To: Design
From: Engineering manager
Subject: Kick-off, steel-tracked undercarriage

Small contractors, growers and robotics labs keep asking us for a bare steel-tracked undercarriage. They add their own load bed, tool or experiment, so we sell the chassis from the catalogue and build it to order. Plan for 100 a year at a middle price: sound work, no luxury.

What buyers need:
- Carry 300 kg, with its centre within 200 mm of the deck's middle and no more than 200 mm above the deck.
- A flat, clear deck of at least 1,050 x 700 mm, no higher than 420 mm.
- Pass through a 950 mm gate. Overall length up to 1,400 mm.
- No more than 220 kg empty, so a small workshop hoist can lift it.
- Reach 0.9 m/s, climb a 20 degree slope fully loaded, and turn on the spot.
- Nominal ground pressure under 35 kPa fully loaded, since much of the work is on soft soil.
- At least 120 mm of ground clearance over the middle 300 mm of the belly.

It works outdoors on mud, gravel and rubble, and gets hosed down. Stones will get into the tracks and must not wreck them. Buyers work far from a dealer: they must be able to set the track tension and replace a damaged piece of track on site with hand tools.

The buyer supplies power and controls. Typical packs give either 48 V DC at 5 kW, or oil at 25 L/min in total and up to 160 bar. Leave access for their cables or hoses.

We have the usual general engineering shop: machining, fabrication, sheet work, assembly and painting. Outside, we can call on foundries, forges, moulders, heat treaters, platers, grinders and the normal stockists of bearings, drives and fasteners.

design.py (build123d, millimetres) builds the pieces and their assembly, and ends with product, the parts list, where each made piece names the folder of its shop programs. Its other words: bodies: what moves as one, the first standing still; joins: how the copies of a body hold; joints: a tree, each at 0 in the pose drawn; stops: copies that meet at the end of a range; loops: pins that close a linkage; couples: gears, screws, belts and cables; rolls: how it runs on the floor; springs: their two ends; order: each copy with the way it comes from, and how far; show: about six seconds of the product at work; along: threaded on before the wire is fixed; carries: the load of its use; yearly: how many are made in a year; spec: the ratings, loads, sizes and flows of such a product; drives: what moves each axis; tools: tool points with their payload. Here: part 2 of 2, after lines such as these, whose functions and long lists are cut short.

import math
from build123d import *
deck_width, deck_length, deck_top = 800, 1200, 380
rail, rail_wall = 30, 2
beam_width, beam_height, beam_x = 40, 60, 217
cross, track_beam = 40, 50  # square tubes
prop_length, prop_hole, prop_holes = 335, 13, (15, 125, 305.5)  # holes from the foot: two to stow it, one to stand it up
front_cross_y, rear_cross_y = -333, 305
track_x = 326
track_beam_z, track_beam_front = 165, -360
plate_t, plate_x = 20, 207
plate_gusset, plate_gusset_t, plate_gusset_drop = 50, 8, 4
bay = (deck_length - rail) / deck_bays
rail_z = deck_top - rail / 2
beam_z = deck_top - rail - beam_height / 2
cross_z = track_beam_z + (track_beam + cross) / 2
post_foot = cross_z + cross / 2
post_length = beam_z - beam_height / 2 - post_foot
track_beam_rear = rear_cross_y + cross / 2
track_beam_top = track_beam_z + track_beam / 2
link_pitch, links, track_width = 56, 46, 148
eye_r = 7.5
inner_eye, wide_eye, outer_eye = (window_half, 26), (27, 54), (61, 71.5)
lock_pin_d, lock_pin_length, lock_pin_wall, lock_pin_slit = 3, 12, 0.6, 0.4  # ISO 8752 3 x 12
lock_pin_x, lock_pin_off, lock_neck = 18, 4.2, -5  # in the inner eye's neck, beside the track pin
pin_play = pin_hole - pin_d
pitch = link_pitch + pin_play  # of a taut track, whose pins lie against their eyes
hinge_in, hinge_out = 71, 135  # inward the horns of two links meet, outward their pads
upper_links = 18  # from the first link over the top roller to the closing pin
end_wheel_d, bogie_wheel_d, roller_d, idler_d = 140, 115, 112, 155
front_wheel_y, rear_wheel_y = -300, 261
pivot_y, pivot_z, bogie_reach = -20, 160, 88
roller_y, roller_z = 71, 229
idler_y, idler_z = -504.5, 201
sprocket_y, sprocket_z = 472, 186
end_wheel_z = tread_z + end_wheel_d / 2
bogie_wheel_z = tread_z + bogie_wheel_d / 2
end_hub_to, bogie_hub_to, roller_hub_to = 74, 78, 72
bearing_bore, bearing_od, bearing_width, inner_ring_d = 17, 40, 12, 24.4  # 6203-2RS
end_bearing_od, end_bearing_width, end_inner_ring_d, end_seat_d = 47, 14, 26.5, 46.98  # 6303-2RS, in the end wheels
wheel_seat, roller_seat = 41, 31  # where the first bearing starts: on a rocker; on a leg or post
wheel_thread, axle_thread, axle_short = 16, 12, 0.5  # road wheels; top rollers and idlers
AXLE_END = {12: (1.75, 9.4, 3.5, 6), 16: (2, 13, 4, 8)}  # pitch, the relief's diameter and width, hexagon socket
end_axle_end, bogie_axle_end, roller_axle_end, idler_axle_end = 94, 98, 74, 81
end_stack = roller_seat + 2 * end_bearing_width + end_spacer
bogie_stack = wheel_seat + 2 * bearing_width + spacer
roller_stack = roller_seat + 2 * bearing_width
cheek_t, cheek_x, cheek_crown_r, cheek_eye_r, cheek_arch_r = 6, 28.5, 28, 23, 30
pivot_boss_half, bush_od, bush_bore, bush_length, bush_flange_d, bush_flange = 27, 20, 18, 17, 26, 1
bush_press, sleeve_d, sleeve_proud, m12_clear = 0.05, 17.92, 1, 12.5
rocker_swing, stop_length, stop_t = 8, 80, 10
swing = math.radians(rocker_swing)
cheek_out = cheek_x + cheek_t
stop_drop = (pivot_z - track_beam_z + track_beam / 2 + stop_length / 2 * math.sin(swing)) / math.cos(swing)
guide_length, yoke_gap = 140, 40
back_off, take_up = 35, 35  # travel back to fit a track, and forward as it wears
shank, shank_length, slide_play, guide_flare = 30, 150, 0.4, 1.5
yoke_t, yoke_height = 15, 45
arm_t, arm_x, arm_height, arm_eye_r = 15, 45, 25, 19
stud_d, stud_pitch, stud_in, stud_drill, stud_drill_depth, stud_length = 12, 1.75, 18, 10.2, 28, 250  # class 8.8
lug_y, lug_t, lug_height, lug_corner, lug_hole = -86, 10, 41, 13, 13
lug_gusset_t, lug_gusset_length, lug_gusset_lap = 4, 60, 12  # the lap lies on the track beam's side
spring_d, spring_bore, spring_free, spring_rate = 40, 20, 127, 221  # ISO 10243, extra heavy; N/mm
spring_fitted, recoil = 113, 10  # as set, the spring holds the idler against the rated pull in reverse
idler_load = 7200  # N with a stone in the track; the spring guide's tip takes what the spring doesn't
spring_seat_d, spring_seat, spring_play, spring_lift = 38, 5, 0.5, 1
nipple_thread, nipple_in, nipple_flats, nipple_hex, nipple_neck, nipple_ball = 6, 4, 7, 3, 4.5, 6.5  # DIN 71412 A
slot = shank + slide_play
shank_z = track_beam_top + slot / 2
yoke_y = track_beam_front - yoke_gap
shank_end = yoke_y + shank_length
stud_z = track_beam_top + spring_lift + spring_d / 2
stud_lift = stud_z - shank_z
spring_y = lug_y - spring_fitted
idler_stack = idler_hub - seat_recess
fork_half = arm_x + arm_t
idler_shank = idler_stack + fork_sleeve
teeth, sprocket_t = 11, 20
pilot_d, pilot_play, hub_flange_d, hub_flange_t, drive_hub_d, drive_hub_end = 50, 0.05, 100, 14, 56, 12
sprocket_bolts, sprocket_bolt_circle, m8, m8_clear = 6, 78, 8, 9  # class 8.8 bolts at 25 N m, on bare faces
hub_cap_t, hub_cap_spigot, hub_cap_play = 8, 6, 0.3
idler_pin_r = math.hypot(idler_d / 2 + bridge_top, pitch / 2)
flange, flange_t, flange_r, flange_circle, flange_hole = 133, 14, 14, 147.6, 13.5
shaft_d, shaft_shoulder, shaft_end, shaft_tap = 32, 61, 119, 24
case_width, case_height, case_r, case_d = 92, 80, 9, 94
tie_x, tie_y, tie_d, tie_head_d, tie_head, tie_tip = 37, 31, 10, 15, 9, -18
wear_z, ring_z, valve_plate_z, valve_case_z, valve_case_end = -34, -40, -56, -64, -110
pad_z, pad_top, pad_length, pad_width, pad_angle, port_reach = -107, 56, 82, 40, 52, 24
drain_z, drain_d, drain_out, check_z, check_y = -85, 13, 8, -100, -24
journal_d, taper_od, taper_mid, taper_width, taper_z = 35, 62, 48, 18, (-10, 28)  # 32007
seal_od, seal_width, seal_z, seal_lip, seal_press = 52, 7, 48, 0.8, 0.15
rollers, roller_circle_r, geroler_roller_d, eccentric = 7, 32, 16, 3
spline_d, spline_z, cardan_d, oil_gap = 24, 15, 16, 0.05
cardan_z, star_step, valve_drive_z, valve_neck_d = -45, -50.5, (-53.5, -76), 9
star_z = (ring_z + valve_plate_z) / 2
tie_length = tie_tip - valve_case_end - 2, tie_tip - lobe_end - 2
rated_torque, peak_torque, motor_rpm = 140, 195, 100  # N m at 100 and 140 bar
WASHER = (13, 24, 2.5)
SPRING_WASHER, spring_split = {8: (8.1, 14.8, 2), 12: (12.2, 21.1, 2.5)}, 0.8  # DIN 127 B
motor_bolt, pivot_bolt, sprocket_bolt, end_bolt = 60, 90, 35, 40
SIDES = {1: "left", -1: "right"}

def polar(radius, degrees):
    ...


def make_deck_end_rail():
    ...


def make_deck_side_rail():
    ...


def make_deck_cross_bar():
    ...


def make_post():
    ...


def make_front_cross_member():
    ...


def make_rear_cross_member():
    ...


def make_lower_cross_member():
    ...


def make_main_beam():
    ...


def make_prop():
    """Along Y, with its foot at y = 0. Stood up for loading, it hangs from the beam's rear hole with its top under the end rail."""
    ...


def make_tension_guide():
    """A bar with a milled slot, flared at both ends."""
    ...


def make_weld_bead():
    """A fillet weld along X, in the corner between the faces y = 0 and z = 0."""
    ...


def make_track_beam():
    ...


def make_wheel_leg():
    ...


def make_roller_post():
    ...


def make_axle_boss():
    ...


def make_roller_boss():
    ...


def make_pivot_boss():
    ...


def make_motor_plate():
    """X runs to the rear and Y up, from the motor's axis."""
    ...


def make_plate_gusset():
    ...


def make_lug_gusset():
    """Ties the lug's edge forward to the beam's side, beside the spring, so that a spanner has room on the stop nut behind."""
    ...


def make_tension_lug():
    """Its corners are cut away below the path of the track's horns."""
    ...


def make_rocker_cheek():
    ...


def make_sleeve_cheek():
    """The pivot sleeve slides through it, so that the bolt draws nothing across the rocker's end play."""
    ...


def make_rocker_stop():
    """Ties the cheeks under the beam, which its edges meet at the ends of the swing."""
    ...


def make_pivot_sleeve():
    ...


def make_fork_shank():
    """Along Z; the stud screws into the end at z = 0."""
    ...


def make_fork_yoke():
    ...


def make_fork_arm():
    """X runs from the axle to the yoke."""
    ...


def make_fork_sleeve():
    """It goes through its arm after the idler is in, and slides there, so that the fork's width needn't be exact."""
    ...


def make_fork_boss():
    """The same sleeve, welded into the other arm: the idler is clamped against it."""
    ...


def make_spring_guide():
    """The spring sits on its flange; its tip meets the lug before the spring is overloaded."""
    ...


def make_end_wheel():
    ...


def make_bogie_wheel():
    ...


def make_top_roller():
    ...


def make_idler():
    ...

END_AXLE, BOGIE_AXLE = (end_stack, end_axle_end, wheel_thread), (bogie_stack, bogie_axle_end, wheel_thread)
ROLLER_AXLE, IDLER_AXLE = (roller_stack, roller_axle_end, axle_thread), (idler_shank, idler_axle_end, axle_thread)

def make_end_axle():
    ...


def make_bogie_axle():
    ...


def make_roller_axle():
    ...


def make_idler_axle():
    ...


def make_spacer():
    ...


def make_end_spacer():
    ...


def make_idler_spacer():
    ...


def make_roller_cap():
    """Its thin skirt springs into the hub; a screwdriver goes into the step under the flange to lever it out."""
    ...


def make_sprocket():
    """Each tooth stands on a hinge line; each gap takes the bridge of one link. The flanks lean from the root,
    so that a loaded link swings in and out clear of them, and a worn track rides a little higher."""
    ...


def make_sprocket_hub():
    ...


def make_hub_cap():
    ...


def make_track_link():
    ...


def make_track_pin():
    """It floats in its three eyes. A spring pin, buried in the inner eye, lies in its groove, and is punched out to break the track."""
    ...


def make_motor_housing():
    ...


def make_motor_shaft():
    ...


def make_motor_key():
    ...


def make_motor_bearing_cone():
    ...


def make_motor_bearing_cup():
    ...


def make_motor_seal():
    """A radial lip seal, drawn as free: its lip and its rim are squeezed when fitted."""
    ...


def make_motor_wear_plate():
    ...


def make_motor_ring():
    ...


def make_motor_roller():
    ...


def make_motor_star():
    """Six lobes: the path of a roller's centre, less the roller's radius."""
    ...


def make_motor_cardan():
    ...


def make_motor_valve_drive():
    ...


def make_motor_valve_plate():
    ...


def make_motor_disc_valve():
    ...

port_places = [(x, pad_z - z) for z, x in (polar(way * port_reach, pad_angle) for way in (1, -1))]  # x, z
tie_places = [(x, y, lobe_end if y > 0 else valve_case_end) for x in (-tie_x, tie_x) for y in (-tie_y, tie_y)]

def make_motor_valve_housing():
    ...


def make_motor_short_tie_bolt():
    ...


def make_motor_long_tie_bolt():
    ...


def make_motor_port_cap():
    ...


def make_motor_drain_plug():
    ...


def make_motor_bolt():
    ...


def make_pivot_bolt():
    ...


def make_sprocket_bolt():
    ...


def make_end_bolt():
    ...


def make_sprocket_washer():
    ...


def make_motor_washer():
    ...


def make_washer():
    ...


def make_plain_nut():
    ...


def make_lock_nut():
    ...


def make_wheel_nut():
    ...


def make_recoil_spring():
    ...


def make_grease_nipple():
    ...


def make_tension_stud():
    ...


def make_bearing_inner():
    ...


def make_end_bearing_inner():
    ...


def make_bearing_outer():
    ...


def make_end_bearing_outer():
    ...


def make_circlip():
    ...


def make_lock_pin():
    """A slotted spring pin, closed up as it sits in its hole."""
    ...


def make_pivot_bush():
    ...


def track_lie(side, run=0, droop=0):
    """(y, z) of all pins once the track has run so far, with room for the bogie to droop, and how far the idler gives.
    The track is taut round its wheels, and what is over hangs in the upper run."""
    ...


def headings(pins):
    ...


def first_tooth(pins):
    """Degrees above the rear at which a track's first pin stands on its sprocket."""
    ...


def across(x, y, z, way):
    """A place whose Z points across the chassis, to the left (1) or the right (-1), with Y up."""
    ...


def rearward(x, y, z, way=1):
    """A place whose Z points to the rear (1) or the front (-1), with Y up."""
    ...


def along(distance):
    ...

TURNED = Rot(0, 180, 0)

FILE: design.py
pins = {side: track_lie(side)[0] for side in SIDES}
link_places = [Location((side * track_x, *pin), (heading, 0, 0)) * Pos(0, pin_play / 2, 0) for side in SIDES for pin, heading in zip(pins[side], headings(pins[side]))]
pin_places = [place * across(way * outer_eye[1], link_pitch + pin_play / 2, 0, way) for place in link_places for way in (1, -1)]
lock_places = [place * Pos(way * lock_pin_x, link_pitch - lock_pin_off, eye_r) * Rot(0, 0, -90) for place in link_places for way in (1, -1)]
bead_places = [Pos(side * beam_x, k * bay + way * rail / 2, deck_top - rail) * Rot(0, 0, 90 - 90 * way) for side in SIDES for k in range(-2, 3) for way in (-1, 1) if k * way < 2]
bead_places += [Pos(side * (beam_x - cross / 2), y, post_foot) * Rot(0, 0, 90 * side) for side in SIDES for y in (front_cross_y, rear_cross_y)]
guide_places = [Pos(side * track_x, track_beam_front + guide_length / 2, track_beam_top) * Rot(0, 0, 90 + 90 * side) for side in SIDES]
end_stations = [(side * track_x, y, end_wheel_z) for side in SIDES for y in (front_wheel_y, rear_wheel_y)]
bogie_stations = [(side * track_x, pivot_y + way * bogie_reach, bogie_wheel_z) for side in SIDES for way in (-1, 1)]
roller_stations = [(side * track_x, roller_y, roller_z) for side in SIDES]
end_places, bogie_places, roller_places = ([across(*at, way) for at in stations for way in (1, -1)] for stations in (end_stations, bogie_stations, roller_stations))
idler_places = [across(side * track_x, idler_y, idler_z, 1) for side in SIDES]
idler_ends = [place * turn for place in idler_places for turn in (Rot(), TURNED)]
pivot_places = [across(side * track_x, pivot_y, pivot_z, side) for side in SIDES]
pivot_ends = [place * turn for place in pivot_places for turn in (Rot(), TURNED)]
motor_places = [across(side * plate_x, sprocket_y, sprocket_z, side) for side in SIDES]
shaft_turns = [Rot(0, 0, 90 + side * (first_tooth(pins[side]) - 90)) for side in SIDES]
shaft_places = [place * turn for place, turn in zip(motor_places, shaft_turns)]
hub_places = [place * along(track_x - plate_x) for place in shaft_places]
flange_places = [place * Pos(*polar(flange_circle / 2, 45 + 90 * k)) for place in motor_places for k in range(4)]
bolt_places = [place * Pos(*polar(sprocket_bolt_circle / 2, 30 + 360 * k / sprocket_bolts), sprocket_t / 2) for place in hub_places for k in range(sprocket_bolts)]
taper_places = [place * at for place in motor_places for at in (along(taper_z[0]), along(taper_z[1] + taper_width) * TURNED)]
end_bearing_places = [place * along(z) for place in end_places for z in (roller_seat, end_stack - end_bearing_width)]
bearing_places = (
    [place * along(z) for place in bogie_places for z in (wheel_seat, bogie_stack - bearing_width)]
    + [place * along(z) for place in roller_places for z in (roller_seat, roller_stack - bearing_width)]
    + [place * along(z) for place in idler_places for z in (-idler_stack, idler_stack - bearing_width)]
)
wheel_ends = [place * along(z) for places, z in ((end_places, end_stack), (bogie_places, bogie_stack)) for place in places]
axle_ends = [place * along(z) for places, z in ((roller_places, roller_stack), (idler_ends, idler_shank)) for place in places]
cheek_faces = [place * at for place in pivot_places for at in (along(cheek_out + sleeve_proud), TURNED * along(cheek_out))]
prop_places = [across(side * (beam_x + beam_width / 2), deck_length / 2 - y, beam_z, side) for side in SIDES for y in prop_holes[:2]]
m12_washer, m8_spring, m12_spring = WASHER[2], SPRING_WASHER[8][2], SPRING_WASHER[12][2]

if __name__ == "__main__":
    end_rail, side_rail, cross_bar, main_beam, post = make_deck_end_rail(), make_deck_side_rail(), make_deck_cross_bar(), make_main_beam(), make_post()
    beam, leg, roller_post, guide, lug, lug_gusset = make_track_beam(), make_wheel_leg(), make_roller_post(), make_tension_guide(), make_tension_lug(), make_lug_gusset()
    axle_boss, roller_boss, pivot_boss, plate, gusset_plate = make_axle_boss(), make_roller_boss(), make_pivot_boss(), make_motor_plate(), make_plate_gusset()
    cheek, sleeve, bush, fork_shank, yoke, arm = make_rocker_cheek(), make_pivot_sleeve(), make_pivot_bush(), make_fork_shank(), make_fork_yoke(), make_fork_arm()
    end_wheel, bogie_wheel, top_roller, idler, roller_cap = make_end_wheel(), make_bogie_wheel(), make_top_roller(), make_idler(), make_roller_cap()
    end_axle, bogie_axle, roller_axle, idler_axle, short_spacer, long_spacer = make_end_axle(), make_bogie_axle(), make_roller_axle(), make_idler_axle(), make_spacer(), make_idler_spacer()
    inner_ring, outer_ring, circlip, rocker_stop, valve_drive = make_bearing_inner(), make_bearing_outer(), make_circlip(), make_rocker_stop(), make_motor_valve_drive()
    sprocket, sprocket_hub, hub_cap, link, track_pin, lock_pin = make_sprocket(), make_sprocket_hub(), make_hub_cap(), make_track_link(), make_track_pin(), make_lock_pin()
    housing, shaft, key, cone, cup, seal = make_motor_housing(), make_motor_shaft(), make_motor_key(), make_motor_bearing_cone(), make_motor_bearing_cup(), make_motor_seal()
    wear_plate, ring, geroler_roller, star, cardan = make_motor_wear_plate(), make_motor_ring(), make_motor_roller(), make_motor_star(), make_motor_cardan()
    valve_plate, disc_valve, valve_housing, port_cap, drain_plug = make_motor_valve_plate(), make_motor_disc_valve(), make_motor_valve_housing(), make_motor_port_cap(), make_motor_drain_plug()
    short_tie, long_tie, stud = make_motor_short_tie_bolt(), make_motor_long_tie_bolt(), make_tension_stud()
    washer, spring_8, spring_12, lock_nut, plain_nut = make_washer(), make_sprocket_washer(), make_motor_washer(), make_lock_nut(), make_plain_nut()
    flange_bolt, rocker_bolt, disc_bolt, shaft_bolt = make_motor_bolt(), make_pivot_bolt(), make_sprocket_bolt(), make_end_bolt()
    outer_cheek, arm_boss, arm_sleeve, middle_spacer, wheel_nut = make_sleeve_cheek(), make_fork_boss(), make_fork_sleeve(), make_end_spacer(), make_wheel_nut()
    spring, spring_guide, nipple, bead = make_recoil_spring(), make_spring_guide(), make_grease_nipple(), make_weld_bead()
    end_inner, end_outer, prop = make_end_bearing_inner(), make_end_bearing_outer(), make_prop()

    assembly = Compound(children=[
        *[Pos(0, way * (deck_length - rail) / 2, rail_z) * end_rail for way in (-1, 1)],  # Deck end rail
        *[Pos(side * (deck_width - rail) / 2, 0, rail_z) * Rot(0, 0, 90) * side_rail for side in SIDES],  # Deck side rail
        *[Pos(0, k * bay, rail_z) * cross_bar for k in (-1, 0, 1)],  # Deck cross bar
        *[Pos(side * beam_x, 0, beam_z) * main_beam for side in SIDES],  # Main beam
        *[Pos(side * (beam_x - (beam_width + rail) / 2), deck_length / 2, beam_z) * prop for side in SIDES],  # Prop
        *[place * rocker_bolt for place in prop_places],  # Prop bolt
        *[place * TURNED * along(beam_width + rail) * lock_nut for place in prop_places],  # Prop nut
        *[Plane((side * beam_x, y, post_foot + post_length / 2), x_dir=(0, 0, 1), z_dir=(-side, 0, 0)).location * post for side in SIDES for y in (front_cross_y, rear_cross_y)],  # Post
        Pos(0, front_cross_y, cross_z) * make_front_cross_member(),  # Front cross member-1
        Pos(0, rear_cross_y, cross_z) * make_rear_cross_member(),  # Rear cross member-1
        Pos(0, rear_cross_y, cross_z - cross) * make_lower_cross_member(),  # Lower cross member-1
        *[Pos(side * track_x, 0, track_beam_z) * beam for side in SIDES],  # Track beam
        *[Pos(at) * leg for at in end_stations],  # Wheel leg
        *[Pos(at) * TURNED * roller_post for at in roller_stations],  # Roller post
        *[place * axle_boss for place in bogie_places[::2]],  # Axle boss
        *[place * roller_boss for place in (end_places + roller_places)[::2]],  # Roller boss
        *[place * pivot_boss for place in pivot_places],  # Pivot boss
        *[place * bead for place in bead_places],  # Weld bead
        *[place * guide for place in guide_places],  # Tension guide
        *[place * across(cross / 2, 0, slot / 2, 1) * nipple for place in guide_places],  # Grease nipple
        *[rearward(side * track_x, lug_y, track_beam_top) * lug for side in SIDES],  # Tension lug
        *[across(side * track_x + x, lug_y + lug_t / 2, track_beam_top - lug_gusset_lap, -1) * lug_gusset for side in SIDES for x in (track_beam / 2 + lug_gusset_t, -track_beam / 2)],  # Lug gusset
        *[across(side * (plate_x + plate_t / 2) + plate_t / 2, sprocket_y, sprocket_z, 1) * along(-plate_t) * plate for side in SIDES],  # Motor plate
        *[Pos(side * plate_x, track_beam_rear, z - plate_gusset_t) * Rot(0, 0, 45 + 45 * side) * gusset_plate for side in SIDES for z in (post_foot - plate_gusset_drop, cross_z - cross)],  # Plate gusset
        *[place * TURNED * along(cheek_x) * cheek for place in pivot_places],  # Rocker cheek
        *[place * along(cheek_x) * outer_cheek for place in pivot_places],  # Sleeve cheek
        *[Pos(side * track_x, pivot_y, pivot_z - stop_drop) * rocker_stop for side in SIDES],  # Rocker stop
        *[place * sleeve for place in pivot_places],  # Pivot sleeve
        *[place * along(pivot_boss_half) * bush for place in pivot_ends],  # Pivot bush
        *[place * TURNED * along(cheek_out + m12_washer) * rocker_bolt for place in pivot_places],  # Pivot bolt
        *[place * washer for place in cheek_faces],  # Pivot washer
        *[place * along(m12_washer) * lock_nut for place in cheek_faces[::2]],  # Pivot nut
        *[rearward(side * track_x, shank_end, shank_z) * fork_shank for side in SIDES],  # Fork shank
        *[Pos(side * track_x, yoke_y - yoke_t / 2, shank_z) * yoke for side in SIDES],  # Fork yoke
        *[across(side * track_x + x, idler_y, idler_z, 1) * arm for side in SIDES for x in (arm_x, -fork_half)],  # Fork arm
        *[rearward(side * track_x, shank_end - stud_in + stud_length, stud_z) * stud for side in SIDES],  # Tension stud
        *[place * along(idler_stack) * arm_sleeve for place in idler_ends[::2]],  # Fork sleeve
        *[place * along(idler_stack) * arm_boss for place in idler_ends[1::2]],  # Fork boss
        *[rearward(side * track_x, spring_y, stud_z) * spring for side in SIDES],  # Recoil spring
        *[rearward(side * track_x, spring_y, stud_z, -1) * spring_guide for side in SIDES],  # Spring guide
        *[rearward(side * track_x, spring_y - spring_seat, stud_z, -1) * plain_nut for side in SIDES],  # Tension nut
        *[rearward(side * track_x, lug_y + lug_t, stud_z) * washer for side in SIDES],  # Stop washer
        *[rearward(side * track_x, lug_y + lug_t + m12_washer, stud_z) * lock_nut for side in SIDES],  # Stop nut
        *[place * end_wheel for place in end_places],  # End wheel
        *[place * bogie_wheel for place in bogie_places],  # Bogie wheel
        *[place * top_roller for place in roller_places],  # Top roller
        *[place * idler for place in idler_places],  # Idler
        *[place * inner_ring for place in bearing_places],  # Bearing inner
        *[place * outer_ring for place in bearing_places],  # Bearing outer
        *[place * end_inner for place in end_bearing_places],  # End bearing inner
        *[place * end_outer for place in end_bearing_places],  # End bearing outer
        *[place * along(roller_stack) * circlip for place in roller_places],  # Circlip
        *[place * along((roller_seat + end_stack) / 2) * middle_spacer for place in end_places],  # End spacer
        *[place * along((wheel_seat + bogie_stack) / 2) * short_spacer for place in bogie_places],  # Spacer
        *[place * long_spacer for place in idler_places],  # Idler spacer
        *[place * end_axle for place in end_places[::2]],  # End axle
        *[place * bogie_axle for place in bogie_places[::2]],  # Bogie axle
        *[place * roller_axle for place in roller_places[::2]],  # Roller axle
        *[place * idler_axle for place in idler_places],  # Idler axle
        *[place * wheel_nut for place in wheel_ends],  # Wheel nut
        *[place * washer for place in axle_ends],  # Axle washer
        *[place * along(m12_washer) * lock_nut for place in axle_ends],  # Axle nut
        *[place * along(roller_hub_to) * roller_cap for place in roller_places],  # Roller cap
        *[place * housing for place in motor_places],  # Motor housing
        *[place * shaft for place in shaft_places],  # Motor shaft
        *[place * key for place in shaft_places],  # Motor key
        *[place * cone for place in taper_places],  # Motor bearing cone
        *[place * cup for place in taper_places],  # Motor bearing cup
        *[place * along(seal_z) * seal for place in motor_places],  # Motor seal
        *[place * wear_plate for place in motor_places],  # Motor wear plate
        *[place * ring for place in motor_places],  # Motor ring
        *[place * Pos(*polar(roller_circle_r, 360 * k / rollers), star_z) * geroler_roller for place in motor_places for k in range(rollers)],  # Motor roller
        *[place * Pos(eccentric, 0, star_z) * star for place in motor_places],  # Motor star
        *[place * Plane((eccentric, 0, cardan_z), z_dir=(-eccentric, 0, spline_z - cardan_z)).location * cardan for place in motor_places],  # Motor cardan
        *[place * Plane((eccentric, 0, valve_drive_z[0]), z_dir=(-eccentric, 0, valve_drive_z[1] - valve_drive_z[0])).location * valve_drive for place in motor_places],  # Motor valve drive
        *[place * valve_plate for place in motor_places],  # Motor valve plate
        *[place * disc_valve for place in motor_places],  # Motor disc valve
        *[place * valve_housing for place in motor_places],  # Motor valve housing
        *[place * Pos(at) * short_tie for place in motor_places for at in tie_places[::2]],  # Motor short tie bolt
        *[place * Pos(at) * long_tie for place in motor_places for at in tie_places[1::2]],  # Motor long tie bolt
        *[place * Pos(x, pad_top, z) * Rot(-90, 0, 0) * port_cap for place in motor_places for x, z in port_places],  # Motor port cap
        *[place * Pos(-case_width / 2 - drain_out, 0, drain_z) * Rot(0, -90, 0) * drain_plug for place in motor_places],  # Motor drain plug
        *[place * along(plate_t) * flange_bolt for place in flange_places],  # Motor bolt
        *[place * TURNED * along(flange_t) * spring_12 for place in flange_places],  # Motor washer
        *[place * TURNED * along(flange_t + m12_spring) * plain_nut for place in flange_places],  # Motor nut
        *[place * sprocket_hub for place in hub_places],  # Sprocket hub
        *[place * along(-sprocket_t / 2) * sprocket for place in hub_places],  # Sprocket
        *[place * along(drive_hub_end) * hub_cap for place in hub_places],  # Hub cap
        *[place * spring_8 for place in bolt_places + [hub * along(drive_hub_end + hub_cap_t) for hub in hub_places]],  # Sprocket washer
        *[place * along(m8_spring) * disc_bolt for place in bolt_places],  # Sprocket bolt
        *[place * along(drive_hub_end + hub_cap_t + m8_spring) * shaft_bolt for place in hub_places],  # End bolt
        *[place * link for place in link_places],  # Track link
        *[place * track_pin for place in pin_places],  # Track pin
        *[place * lock_pin for place in lock_places],  # Lock pin
    ])


# ---------------------------------------------------------------- the product


def named(piece, *numbers):
    return [f"{piece}-{n}" for n in numbers]


def run_of(piece, count, group=0):
    """The copies of the group-th set of count."""
    return named(piece, *range(group * count + 1, (group + 1) * count + 1))


def put(copies, way, travel):
    return {"put": copies, "from": list(way), "travel": travel}


def path(copies, *moves):
    return {"put": copies, "path": [list(move) for move in moves]}


def made(material, finish="black paint", **more):
    return {"material": material, "finish": finish, **more}


def thread(male, d, lead, start, end):
    return {"male": male, "d": d, "pitch": lead, "from": list(start), "to": list(end)}


def axle_threads(stack, end, size):
    lead, _, relief, _ = AXLE_END[size]
    return [thread(True, size, lead, (0, 0, way * end), (0, 0, way * (stack - axle_short + relief))) for way in (1, -1)]


def tie_thread(length):
    return [thread(True, tie_d, 1.5, (0, 0, length), (0, 0, length - 20))]


def motor_part(material, finish="steel", **more):
    return {"bought": MOTOR, "material": material, "finish": finish, **more}


STEEL, IRON, C45 = "mild steel S235", "cast iron", "steel C45"
MOTOR = "cycloidal hydraulic wheel motor, 2000 series mount, 100 cm3/rev, 140 N m at 100 bar"
X, UP, DOWN, FRONT, REAR = (1, 0, 0), (0, 0, 1), (0, 0, -1), (0, -1, 0), (0, 1, 0)

made_pieces = {
    **{name: made(STEEL) for name in ("Deck end rail", "Deck side rail", "Deck cross bar", "Main beam", "Prop", "Post", "Front cross member", "Rear cross member", "Lower cross member", "Track beam", "Wheel leg", "Roller post", "Axle boss", "Roller boss", "Pivot boss", "Tension lug", "Lug gusset", "Motor plate", "Plate gusset", "Rocker cheek", "Sleeve cheek", "Rocker stop", "Fork yoke", "Fork arm", "Fork boss", "Roller cap", "Hub cap")},
    **{name: made("ductile iron") for name in ("End wheel", "Bogie wheel", "Top roller", "Idler")},
    **{name: made(STEEL, "blackened steel") for name in ("Spacer", "End spacer", "Idler spacer", "Fork sleeve", "Spring guide")},
    "Tension guide": made(STEEL, threads=[thread(False, nipple_thread, 1, (cross / 2, 0, slot / 2), (slot / 2, 0, slot / 2))]),
    "Fork shank": made(STEEL, threads=[thread(False, stud_d, stud_pitch, (0, stud_lift, 0), (0, stud_lift, -stud_in - 4))]),
    "Pivot sleeve": made(C45, "blackened steel"),
    "End axle": made(C45, "blackened steel", threads=axle_threads(*END_AXLE)),
    "Bogie axle": made(C45, "blackened steel", threads=axle_threads(*BOGIE_AXLE)),
    "Roller axle": made(C45, "blackened steel", threads=axle_threads(*ROLLER_AXLE)),
    "Idler axle": made(C45, "blackened steel", threads=axle_threads(*IDLER_AXLE)),
    "Sprocket": made("wear steel 450 HB"),
    "Sprocket hub": made(C45),
    "Track link": made("alloy steel 42CrMo4"),  # cast, then quenched and tempered
    "Track pin": made("case-hardening steel 16MnCr5", "blackened steel"),
}
fasteners = {
    "Pivot bolt": f"ISO4017 M12x{pivot_bolt}", "Motor bolt": f"ISO4017 M12x{motor_bolt}", "Sprocket bolt": f"ISO4017 M8x{sprocket_bolt}", "End bolt": f"ISO4017 M8x{end_bolt}",
    "Pivot washer": "ISO7089 M12", "Axle washer": "ISO7089 M12", "Pivot nut": "ISO7040 M12", "Axle nut": f"ISO7040 M{axle_thread}", "Wheel nut": f"ISO7040 M{wheel_thread}",
    "Motor nut": "ISO4032 M12", "Tension nut": "ISO4032 M12", "Stop washer": "ISO7089 M12", "Stop nut": "ISO7040 M12", "Tension stud": f"ROD M{stud_d}x{stud_length}",
    "Prop bolt": f"ISO4017 M12x{pivot_bolt}", "Prop nut": "ISO7040 M12",
}
motor_pieces = {
    "Motor housing": motor_part(IRON, "black paint", threads=[thread(False, tie_d, 1.5, (x, y, wear_z), (x, y, tie_tip)) for x, y, _ in tie_places]),
    "Motor shaft": motor_part("alloy steel 42CrMo4", threads=[thread(False, m8, 1.25, (0, 0, shaft_end), (0, 0, shaft_end - shaft_tap))]),
    "Motor key": motor_part(C45),
    "Motor bearing cone": motor_part("bearing steel 100Cr6"),
    "Motor bearing cup": motor_part("bearing steel 100Cr6"),
    "Motor seal": motor_part("rubber NBR", "black rubber"),
    "Motor wear plate": motor_part(C45, "black paint"),
    "Motor ring": motor_part("ductile iron", "black paint"),
    "Motor roller": motor_part("bearing steel 100Cr6"),
    "Motor star": motor_part("case-hardening steel 16MnCr5"),
    "Motor cardan": motor_part("case-hardening steel 16MnCr5"),
    "Motor valve drive": motor_part("case-hardening steel 16MnCr5"),
    "Motor valve plate": motor_part(C45, "black paint"),
    "Motor disc valve": motor_part("sintered steel"),
    "Motor valve housing": motor_part(IRON, "black paint", threads=[thread(False, drain_d, 1.337, (-case_width / 2 - drain_out, 0, drain_z), (-case_width / 2, 0, drain_z))]),
    "Motor short tie bolt": motor_part("bolt steel 23MnB4", "black paint", threads=tie_thread(tie_length[0])),
    "Motor long tie bolt": motor_part("bolt steel 23MnB4", "black paint", threads=tie_thread(tie_length[1])),
    "Motor port cap": motor_part("PP", "black plastic"),
    "Motor drain plug": motor_part(C45, "black paint", threads=[thread(True, drain_d, 1.337, (0, 0, 0), (0, 0, -drain_out))]),  # G1/4
}
motor_counts = {"Motor bearing cone": 2, "Motor bearing cup": 2, "Motor roller": rollers, "Motor short tie bolt": 2, "Motor long tie bolt": 2, "Motor port cap": 2}

pieces = {
    **{name: {"folder": name.lower().replace(" ", "_"), **piece} for name, piece in made_pieces.items()},
    **{name: {"bought": standard, "finish": "blackened steel"} for name, standard in fasteners.items()},
    **{name: {"bought": f"DIN 127 B spring washer for M{d}", "material": "spring steel", "finish": "blackened steel"} for name, d in (("Sprocket washer", 8), ("Motor washer", 12))},
    **motor_pieces,
    "Bearing inner": {"bought": "BEARING 6203"},
    "Bearing outer": {"bought": "BEARING 6203", "finish": "blackened steel"},
    "End bearing inner": {"bought": "BEARING 6303"},
    "End bearing outer": {"bought": "BEARING 6303", "finish": "blackened steel"},
    "Circlip": {"bought": "DIN 472 circlip 40 x 1.75", "material": "spring steel", "finish": "blackened steel", "flexible": True},
    "Lock pin": {"bought": f"ISO 8752 slotted spring pin {lock_pin_d} x {lock_pin_length}, 3.3 to 3.5 across when free", "material": "spring steel", "finish": "blackened steel"},
    "Recoil spring": {"bought": f"ISO 10243 die spring {spring_d} x {spring_free}, extra heavy, {spring_rate} N/mm, free length {spring_free}", "material": "spring steel", "finish": "black paint", "grams": 550},
    "Grease nipple": {"bought": f"DIN 71412 A grease nipple M{nipple_thread} x 1", "material": "free-cutting steel 11SMnPb30", "finish": "zinc steel", "threads": [thread(True, nipple_thread, 1, (0, 0, 0), (0, 0, -nipple_in))]},
    "Weld bead": {"bought": "MAG welding wire ISO 14341 G3Si1, as laid in a fillet", "material": STEEL, "finish": "black paint"},
    "Pivot bush": {"bought": "flanged dry bush 18 x 20 x 17, bronze lined with PTFE, ISO 3547", "material": "phosphor bronze", "finish": "bronze"},
}

bodies, joints, couples, joins, loops, stops, springs = {"frame": []}, [], [], [], [], [], []
order = []
show_links = 3
spinners = {1: [], -1: []}  # joint, and degrees for each mm that the track runs


def hinge(name, on, copies, at, **more):
    bodies[name] = copies
    joints.append({"name": name, "type": "hinge", "on": on, "moves": name, "at": list(at), "axis": list(X), **more})


def join(kind, copy, *others):
    joins.extend([copy, other, kind] for other in others)


# Frame: MAG fillet welds, in a jig. Each track beam is built first, with all that stands on it.
# The guide is welded over a gauge bar, and its slot is masked and greased. The deck's top seams are ground flush.
# The lug is welded behind and along its gussets, with 4 mm fillets; its front face stays clear for the spring.
for s, (side, hand) in enumerate(SIDES.items()):
    beam_n, guide_n, lug_n, post_n = (f"{piece}-{s + 1}" for piece in ("Track beam", "Tension guide", "Tension lug", "Roller post"))
    legs, bosses, gussets = run_of("Wheel leg", 2, s), [*run_of("Roller boss", 2, s), f"Roller boss-{s + 5}"], run_of("Lug gusset", 2, s)
    join("weld", beam_n, *legs, post_n, f"Pivot boss-{s + 1}", guide_n, lug_n, *gussets, "Rear cross member-1")
    join("weld", lug_n, *gussets)
    joins += [[a, b, "weld"] for a, b in zip([*legs, post_n], bosses)]
    join("weld", "Front cross member-1", guide_n, f"Post-{2 * s + 1}")
    join("weld", "Rear cross member-1", f"Post-{2 * s + 2}", f"Motor plate-{s + 1}", f"Plate gusset-{2 * s + 1}")
    join("weld", "Lower cross member-1", f"Motor plate-{s + 1}", f"Plate gusset-{2 * s + 2}")
    join("weld", f"Motor plate-{s + 1}", *run_of("Plate gusset", 2, s))
    join("weld", f"Main beam-{s + 1}", *run_of("Post", 2, s), *run_of("Deck end rail", 2), *run_of("Deck cross bar", 3))
    join("weld", f"Main beam-{s + 1}", *run_of("Weld bead", 8, s))
    joins += [[f"{end} cross member-1", bead, "weld"] for end, bead in zip(("Front", "Rear"), run_of("Weld bead", 2, s + 8))]
    join("weld", f"Deck side rail-{s + 1}", *run_of("Deck end rail", 2), *run_of("Deck cross bar", 3))
    order.append({"group": f"{hand} side", "steps": [{"put": [beam_n]}, put(legs, DOWN, 30), put([post_n], UP, 30), put([*bosses, f"Pivot boss-{s + 1}"], X, 90), put([guide_n, lug_n], UP, 30), put(gussets, UP, 60)]})
join("weld", "Rear cross member-1", "Lower cross member-1")
order += [
    {"group": "deck", "steps": [{"put": ["Deck side rail-1"]}, put(run_of("Deck cross bar", 3) + run_of("Deck end rail", 2), UP, 40), put(["Deck side rail-2"], UP, 40), put(run_of("Main beam", 2), DOWN, 40), put(run_of("Weld bead", 16), UP, 40)]},
    {"put": ["@left side"]},
    put(["Rear cross member-1", "Front cross member-1"], UP, 80),
    put(["@right side"], (-1, 0, 0), 120),
    put(["Lower cross member-1"], DOWN, 60),
    put(run_of("Post", 4), UP, 40),
    put(run_of("Weld bead", 4, 4), UP, 70),
    put(run_of("Motor plate", 2), REAR, 40),
    put(run_of("Plate gusset", 4), REAR, 70),
    put(["@deck"], UP, 60),
    *[step for s, side in enumerate(SIDES) for step in (put([f"Prop-{s + 1}"], (-side, 0, 0), 40), put(run_of("Prop bolt", 2, s), (side, 0, 0), 95), put(run_of("Prop nut", 2, s), (-side, 0, 0), 25))],
    put(named("Pivot bush", 1, 4), X, 30),
    put(named("Pivot bush", 2, 3), (-1, 0, 0), 30),
    *[path([f"Grease nipple-{s + 1}"], (-side * 30, 0, 0), (0, 0, -200)) for s, side in enumerate(SIDES)],
]


def wheel_unit(n, wheel, name, on, at, way, d, keeper):
    """A wheel with its two bearings and a spacer or circlip, built aside; n counts all wheels. Gives what stays still in it."""
    kind, group = ("End bearing", n) if n < len(end_places) else ("Bearing", n - len(end_places))
    inner, outer, clipped = run_of(f"{kind} inner", 2, group), run_of(f"{kind} outer", 2, group), keeper.startswith("Circlip")
    hinge(name, on, [wheel, *outer] + [keeper] * clipped, at)
    join("press", wheel, *outer)
    out, first, second = (way, 0, 0), [inner[0], outer[0]], [inner[1], outer[1]]
    if clipped:
        join("snap", wheel, keeper)
        steps = [put(first, out, 50), put(second, out, 40), put([keeper], out, 20)]
    else:
        steps = [put(first, (-way, 0, 0), 25), put([keeper], out, 70), put(second, out, 25)]
    order.append({"group": name, "steps": [{"put": [wheel]}, *steps]})
    spinners[1 if at[0] > 0 else -1].append((name, math.degrees(2 / d)))
    return inner + [keeper] * (not clipped)


def track_pose(side, run, droop=0):
    """The sprocket, the recoil and the hinges of one track once it has run so far."""
    hand, (moved, give) = SIDES[side], track_lie(side, run, droop)
    turn = first_tooth(moved) - first_tooth(pins[side])
    turned = [a - b for a, b in zip(headings(moved), headings(pins[side]))]
    pose = {f"{hand} link {k + 1}": (turned[k] - turned[k - 1 if k <= upper_links else (k + 1) % links] + 180) % 360 - 180 for k in range(1, links)}
    return {name: round(value, 4) for name, value in {f"{hand} sprocket": turn, f"{hand} recoil": give, f"{hand} link 1": turn, **pose}.items()}


for s, (side, hand) in enumerate(SIDES.items()):
    x, out, inward = side * track_x, (side, 0, 0), (-side, 0, 0)
    outer_wheels = []

    # Bogie: the rocker has 1 of end play on its two bushes. The sleeve goes in last, and the bolt clamps it to the inner cheek.
    rocker, cheeks, bosses, stop_n = f"{hand} rocker", [f"Sleeve cheek-{s + 1}", f"Rocker cheek-{s + 1}"], run_of("Axle boss", 2, s), f"Rocker stop-{s + 1}"
    pivot_washers = run_of("Pivot washer", 2, s)
    hinge(rocker, "frame", [*cheeks, *bosses, stop_n, *pivot_washers, *(f"Pivot {piece}-{s + 1}" for piece in ("sleeve", "bolt", "nut"))], (x, pivot_y, pivot_z),
          range=[-rocker_swing, rocker_swing], holds_by="load", after=track_pose(side, 0, bogie_reach * math.sin(swing) + 2))
    stops += [{"joint": rocker, "at": end * rocker_swing, "between": [stop_n, f"Track beam-{s + 1}"]} for end in (-1, 1)]
    joins += [[a, b, "weld"] for a in cheeks for b in (*bosses, stop_n)]
    join("press", f"Pivot boss-{s + 1}", *run_of("Pivot bush", 2, s))
    order += [
        {"group": rocker, "steps": [{"put": [cheeks[0]]}, put([*bosses, stop_n], inward, 90), put([cheeks[1]], inward, 30)]},
        put([f"@{rocker}"], DOWN, 130), put([f"Pivot sleeve-{s + 1}"], out, 70),
        put([pivot_washers[1]], inward, 10), put([f"Pivot bolt-{s + 1}"], inward, 95), put([pivot_washers[0]], out, 25), put([f"Pivot nut-{s + 1}"], out, 25),
    ]

    # Road wheels and top rollers: a pair on each axle. The outer ones go on after the track.
    for k, station, piece, keeper, axle, on, at, d in (
        (2 * s, "front wheel", "End wheel", "End spacer", f"End axle-{2 * s + 1}", "frame", end_stations[2 * s], end_wheel_d),
        (2 * s + 1, "rear wheel", "End wheel", "End spacer", f"End axle-{2 * s + 2}", "frame", end_stations[2 * s + 1], end_wheel_d),
        (2 * s + 4, "front bogie wheel", "Bogie wheel", "Spacer", f"Bogie axle-{2 * s + 1}", rocker, bogie_stations[2 * s], bogie_wheel_d),
        (2 * s + 5, "rear bogie wheel", "Bogie wheel", "Spacer", f"Bogie axle-{2 * s + 2}", rocker, bogie_stations[2 * s + 1], bogie_wheel_d),
        (s + 8, "top roller", "Top roller", "Circlip", f"Roller axle-{s + 1}", "frame", roller_stations[s], roller_d),
    ):
        bodies[on].append(axle)
        order.append(put([axle], out, 170))
        for n, way in ((2 * k, 1), (2 * k + 1, -1)):
            name, number = f"{hand} {'outer' if way == side else 'inner'} {station}", n % 8 + 1
            wheel, nuts = f"{piece}-{number}", [f"Axle washer-{number}", f"Axle nut-{number}"] if piece == "Top roller" else [f"Wheel nut-{n + 1}"]
            bodies[on] += wheel_unit(n, wheel, name, on, (x + way * (wheel_seat + bearing_width), *at[1:]), way, d, f"{keeper}-{number}") + nuts
            fitted = [f"@{name}", *nuts]
            if piece == "Top roller":
                fitted.append(f"Roller cap-{number}")
                bodies[name].append(fitted[-1])
                join("press", wheel, fitted[-1])
            if way == side:
                outer_wheels += [put([copy], out, 70) for copy in fitted]
            else:
                order += [path([copy], (way * 220, 0, 0), (0, 0, -300)) for copy in fitted]

    # Tensioner: the stud is set in the shank with thread locker. The spring pushes them forward until the stop nut meets the lug,
    # and gives when a stone gets into the track. Let the stop nut out until the upper run sags 10 before the top roller (its horns
    # meet the cross member at 32), then run the tension nut up to the spring's fitted length. Here both turn as one
    # The track is drawn new and tensioned; the forward travel is for wear, and 28 of it lets one link be taken out.
    fork, adjuster, recoiler = f"{hand} tensioner", f"{hand} tension nut", f"{hand} recoil"
    shank_n, yoke_n, boss_n, sleeve_n, stud_n, axle = (f"{piece}-{s + 1}" for piece in ("Fork shank", "Fork yoke", "Fork boss", "Fork sleeve", "Tension stud", "Idler axle"))
    lug_n, spring_n, stem_n, nut_n, stop_washer, stop_nut = (f"{piece}-{s + 1}" for piece in ("Tension lug", "Recoil spring", "Spring guide", "Tension nut", "Stop washer", "Stop nut"))
    arms, washers, axle_nuts = run_of("Fork arm", 2, s), run_of("Axle washer", 2, s + 2), run_of("Axle nut", 2, s + 2)
    bodies[recoiler], bodies[adjuster] = [stem_n, stop_washer], [nut_n, stop_nut]
    bodies[fork] = [shank_n, yoke_n, *arms, boss_n, sleeve_n, stud_n, axle, *washers, *axle_nuts]
    joints += [
        {"name": recoiler, "type": "slide", "on": "frame", "moves": recoiler, "at": [x, spring_y, stud_z], "axis": list(REAR), "range": [0, recoil]},
        {"name": adjuster, "type": "hinge", "on": recoiler, "moves": adjuster, "at": [x, spring_y - spring_seat, stud_z], "axis": list(REAR), "range": [-360 * back_off / stud_pitch, 360 * take_up / stud_pitch], "holds_by": [nut_n, stem_n]},
        {"name": fork, "type": "slide", "on": recoiler, "moves": fork, "at": [x, shank_end, shank_z], "axis": list(REAR), "range": [-take_up, back_off]},
    ]
    couples += [{"follows": fork, "drive": adjuster, "ratio": -stud_pitch / 360, "between": [stud_n, nut]} for nut in bodies[adjuster]]
    springs.append({"copy": spring_n, "from": [recoiler, [x, spring_y, stud_z]], "to": ["frame", [x, lug_y, stud_z]]})
    stops += [{"joint": recoiler, "at": 0, "between": [stop_washer, lug_n]}, {"joint": recoiler, "at": recoil, "between": [stem_n, lug_n]}]
    join("weld", yoke_n, shank_n, *arms)
    join("weld", arms[1], boss_n)
    join("glue", shank_n, stud_n)
    bodies[fork] += wheel_unit(s + 20, f"Idler-{s + 1}", f"{hand} idler", fork, (x, idler_y, idler_z), 1, 2 * idler_pin_r, f"Idler spacer-{s + 1}")
    order += [
        {"group": fork, "steps": [{"put": [yoke_n]}, put([shank_n], REAR, 20), put(arms, FRONT, 20), put([boss_n], (-1, 0, 0), 30), put([stud_n], REAR, 30), put([nut_n], REAR, stud_length)]},
        {"group": recoiler, "steps": [{"put": [stem_n]}, put([spring_n], REAR, spring_free)]},
        put([f"@{recoiler}"], UP, 60), put([f"@{fork}"], FRONT, shank_length + stud_length - stud_in), put([stop_washer], REAR, 60), put([stop_nut], REAR, 60),
    ]

    # Drive: the star orbits six times backwards for each turn of the shaft, and the cardan carries its turn.
    drive, centre = f"{hand} sprocket", (x, sprocket_y, sprocket_z)
    shaft_n, hub_n, disc_n, cap_n, star_n, cardan_n = (f"{piece}-{s + 1}" for piece in ("Motor shaft", "Sprocket hub", "Sprocket", "Hub cap", "Motor star", "Motor cardan"))
    disc_washers, disc_bolts, end_washer = run_of("Sprocket washer", sprocket_bolts, s), run_of("Sprocket bolt", sprocket_bolts, s), f"Sprocket washer-{2 * sprocket_bolts + s + 1}"
    hinge(drive, "frame", [shaft_n, f"Motor key-{s + 1}", *run_of("Motor bearing cone", 2, s), f"Motor disc valve-{s + 1}", hub_n, disc_n, cap_n, *disc_washers, *disc_bolts, end_washer, f"End bolt-{s + 1}"], centre)
    hinge(f"{hand} orbit", "frame", [cardan_n, f"Motor valve drive-{s + 1}"], (side * (plate_x + spline_z), sprocket_y, sprocket_z))
    hinge(f"{hand} star", f"{hand} orbit", [star_n], (side * (plate_x + star_z), sprocket_y + side * eccentric, sprocket_z))
    join("press", f"Motor valve housing-{s + 1}", *run_of("Motor port cap", 2, s))
    couples += [
        {"follows": f"{hand} orbit", "drive": drive, "ratio": 1 - rollers, "between": [cardan_n, shaft_n], "unit": True},
        {"follows": f"{hand} star", "drive": f"{hand} orbit", "ratio": rollers / (1 - rollers), "between": [star_n, cardan_n], "unit": True},
    ]
    order += [
        path([copy for piece in motor_pieces for copy in run_of(piece, motor_counts.get(piece, 1), s)], (-side * (shaft_end + 5), 0, 0), (0, 0, -200)),
        put(run_of("Motor bolt", 4, s), out, 65),
        *[path(run_of(piece, 2, 2 * s + row), (-side * 30, 0, 0), (0, 0, lift)) for piece in ("Motor washer", "Motor nut") for row, lift in enumerate((200, -200))],
        put([hub_n], out, 70), put([cap_n], out, 20), put([end_washer], out, 20), put([f"End bolt-{s + 1}"], out, 45),
    ]

    chain, link_n, ways = [f"{hand} link {k + 1}" for k in range(links)], run_of("Track link", links, s), headings(pins[side])
    pin_n, lock_n = ([run_of(piece, 2, s * links + k) for k in range(links)] for piece in ("Track pin", "Lock pin"))
    hinge(chain[0], "frame", [link_n[0], *pin_n[0], *lock_n[0]], centre, range=[0, round(show_links * 360 / teeth, 4)], limp=True)
    for k in [*range(1, upper_links + 1), *range(links - 1, upper_links, -1)]:
        parent, at, sense = (k - 1, k, 1) if k <= upper_links else ((k + 1) % links, (k + 1) % links, -1)
        bent = (ways[at] - ways[at - 1] + 180) % 360 - 180
        hinge(chain[k], chain[parent], [link_n[k], *pin_n[k], *lock_n[k]], (x, *pins[side][at]), range=sorted(round(sense * (end - bent), 1) for end in (hinge_in, -hinge_out)), limp=True)
    loops.append({"between": chain[upper_links:upper_links + 2], "at": [x, *pins[side][upper_links + 1]], "axis": list(X)})
    joins += [[link_n[k], lock, "press"] for k in range(links) for lock in lock_n[k]]

    # The track is pinned up round its sprocket, open at the front, and slid on. The idler goes in, and the last links close it.
    gap = [k for k in range(links) if pins[side][k][0] < front_wheel_y - 2 * pitch and pins[side][k][1] < idler_z + idler_d / 2]
    closed = [k for k in range(links) if k not in gap]
    lay = lambda ks: [put([link_n[k]], (0, *polar(1, ways[k] - 90)), 45) for k in ks]
    pinned = lambda ks: [put([pin_n[k][end] for k in ks], (way, 0, 0), 65) for end, way in enumerate((1, -1))] + [put(lock_n[k], (0, *polar(1, ways[k] - 90)), 15) for k in ks]
    order += [
        {"group": f"{hand} track", "steps": [{"put": [disc_n]}, *lay([k for k in closed if k < gap[0]] + [k for k in reversed(closed) if k > gap[0]]), *pinned([k for k in closed if k + 1 not in gap])]},
        put([f"@{hand} track"], out, 180), put(disc_washers, out, 20), put(disc_bolts, out, 40), *outer_wheels,
        path([f"@{hand} idler"], (2, 0, 0), (0, -160, -120)), put([sleeve_n], X, 30), put([axle], out, 170),
        *[put([copy], (way, 0, 0), 25) for way, *copies in zip((1, -1), washers, axle_nuts) for copy in copies],
        *lay(gap), *pinned([gap[0] - 1, *gap]),
    ]


def driving(left, right):
    """All that moves, once the tracks have run so far."""
    move = {}
    for side, run in ((1, left), (-1, right)):
        move |= {**track_pose(side, run), **{name: round(rate * run, 2) for name, rate in spinners[side]}}
    return move


waypoints, frames = [(0, 0), (1, 1), (0.5, 0.5), (1, 0), (0, 1), (0.5, 0.5), (0, 0)], 12
show = []
for (a, b), (c, d) in zip(waypoints, waypoints[1:]):
    count = round(max(abs(c - a), abs(d - b)) * 18)
    for k in range(1, count + 1):
        left, right = (round(show_links * pitch * (u + (v - u) * k / count), 3) for u, v in ((a, c), (b, d)))
        show.append({"move": {**driving(left, right), "roll": round((left + right) / 2, 2)}, "seconds": 1 / frames, "steady": True})

# Supply: none is fitted. Each motor takes 11 L/min at 100 bar (140 at the relief valve) through its two capped
# 7/8-14 UNF ports from the buyer's power pack, whose closed-centre valves brake it and whose stop button unloads the pump.
# The motors have no parking brake: chock the tracks on a slope. The load's centre must lie between the end road wheels.
product = {
    "name": "Steel-tracked undercarriage",
    "yearly": 100,
    "pieces": pieces,
    "bodies": bodies,
    "joins": joins,
    "joints": joints,
    "couples": couples,
    "loops": loops,
    "stops": stops,
    "springs": springs,
    "drives": [{"joint": f"{hand} sprocket", "by": [f"Motor housing-{s + 1}", f"Motor shaft-{s + 1}"], "rated": rated_torque, "peak": peak_torque, "speed": 6 * motor_rpm} for s, hand in enumerate(SIDES.values())],
    "rolls": {"along": list(FRONT), "wheels": []},  # it runs on its tracks, and no wheel touches the floor
    "order": order,
    "show": show,
    "tools": [{"on": "Deck cross bar-2", "at": [0, 0, deck_top], "payload_kg": 300}],
    "carries": [{"on": run_of("Deck cross bar", 3) + run_of("Deck end rail", 2), "newtons": 3000}],
    "spec": {
        "size": [2 * (track_x + bogie_axle_end), deck_length, deck_top],  # the bogie axles stand out beyond the deck
        "grams": 160000,
        "loads": [*[{"joint": f"{hand} sprocket", "newton_metres": peak_torque} for hand in SIDES.values()], {"on": "Idler-1", "newtons": idler_load, "way": list(REAR)}],
    },
}
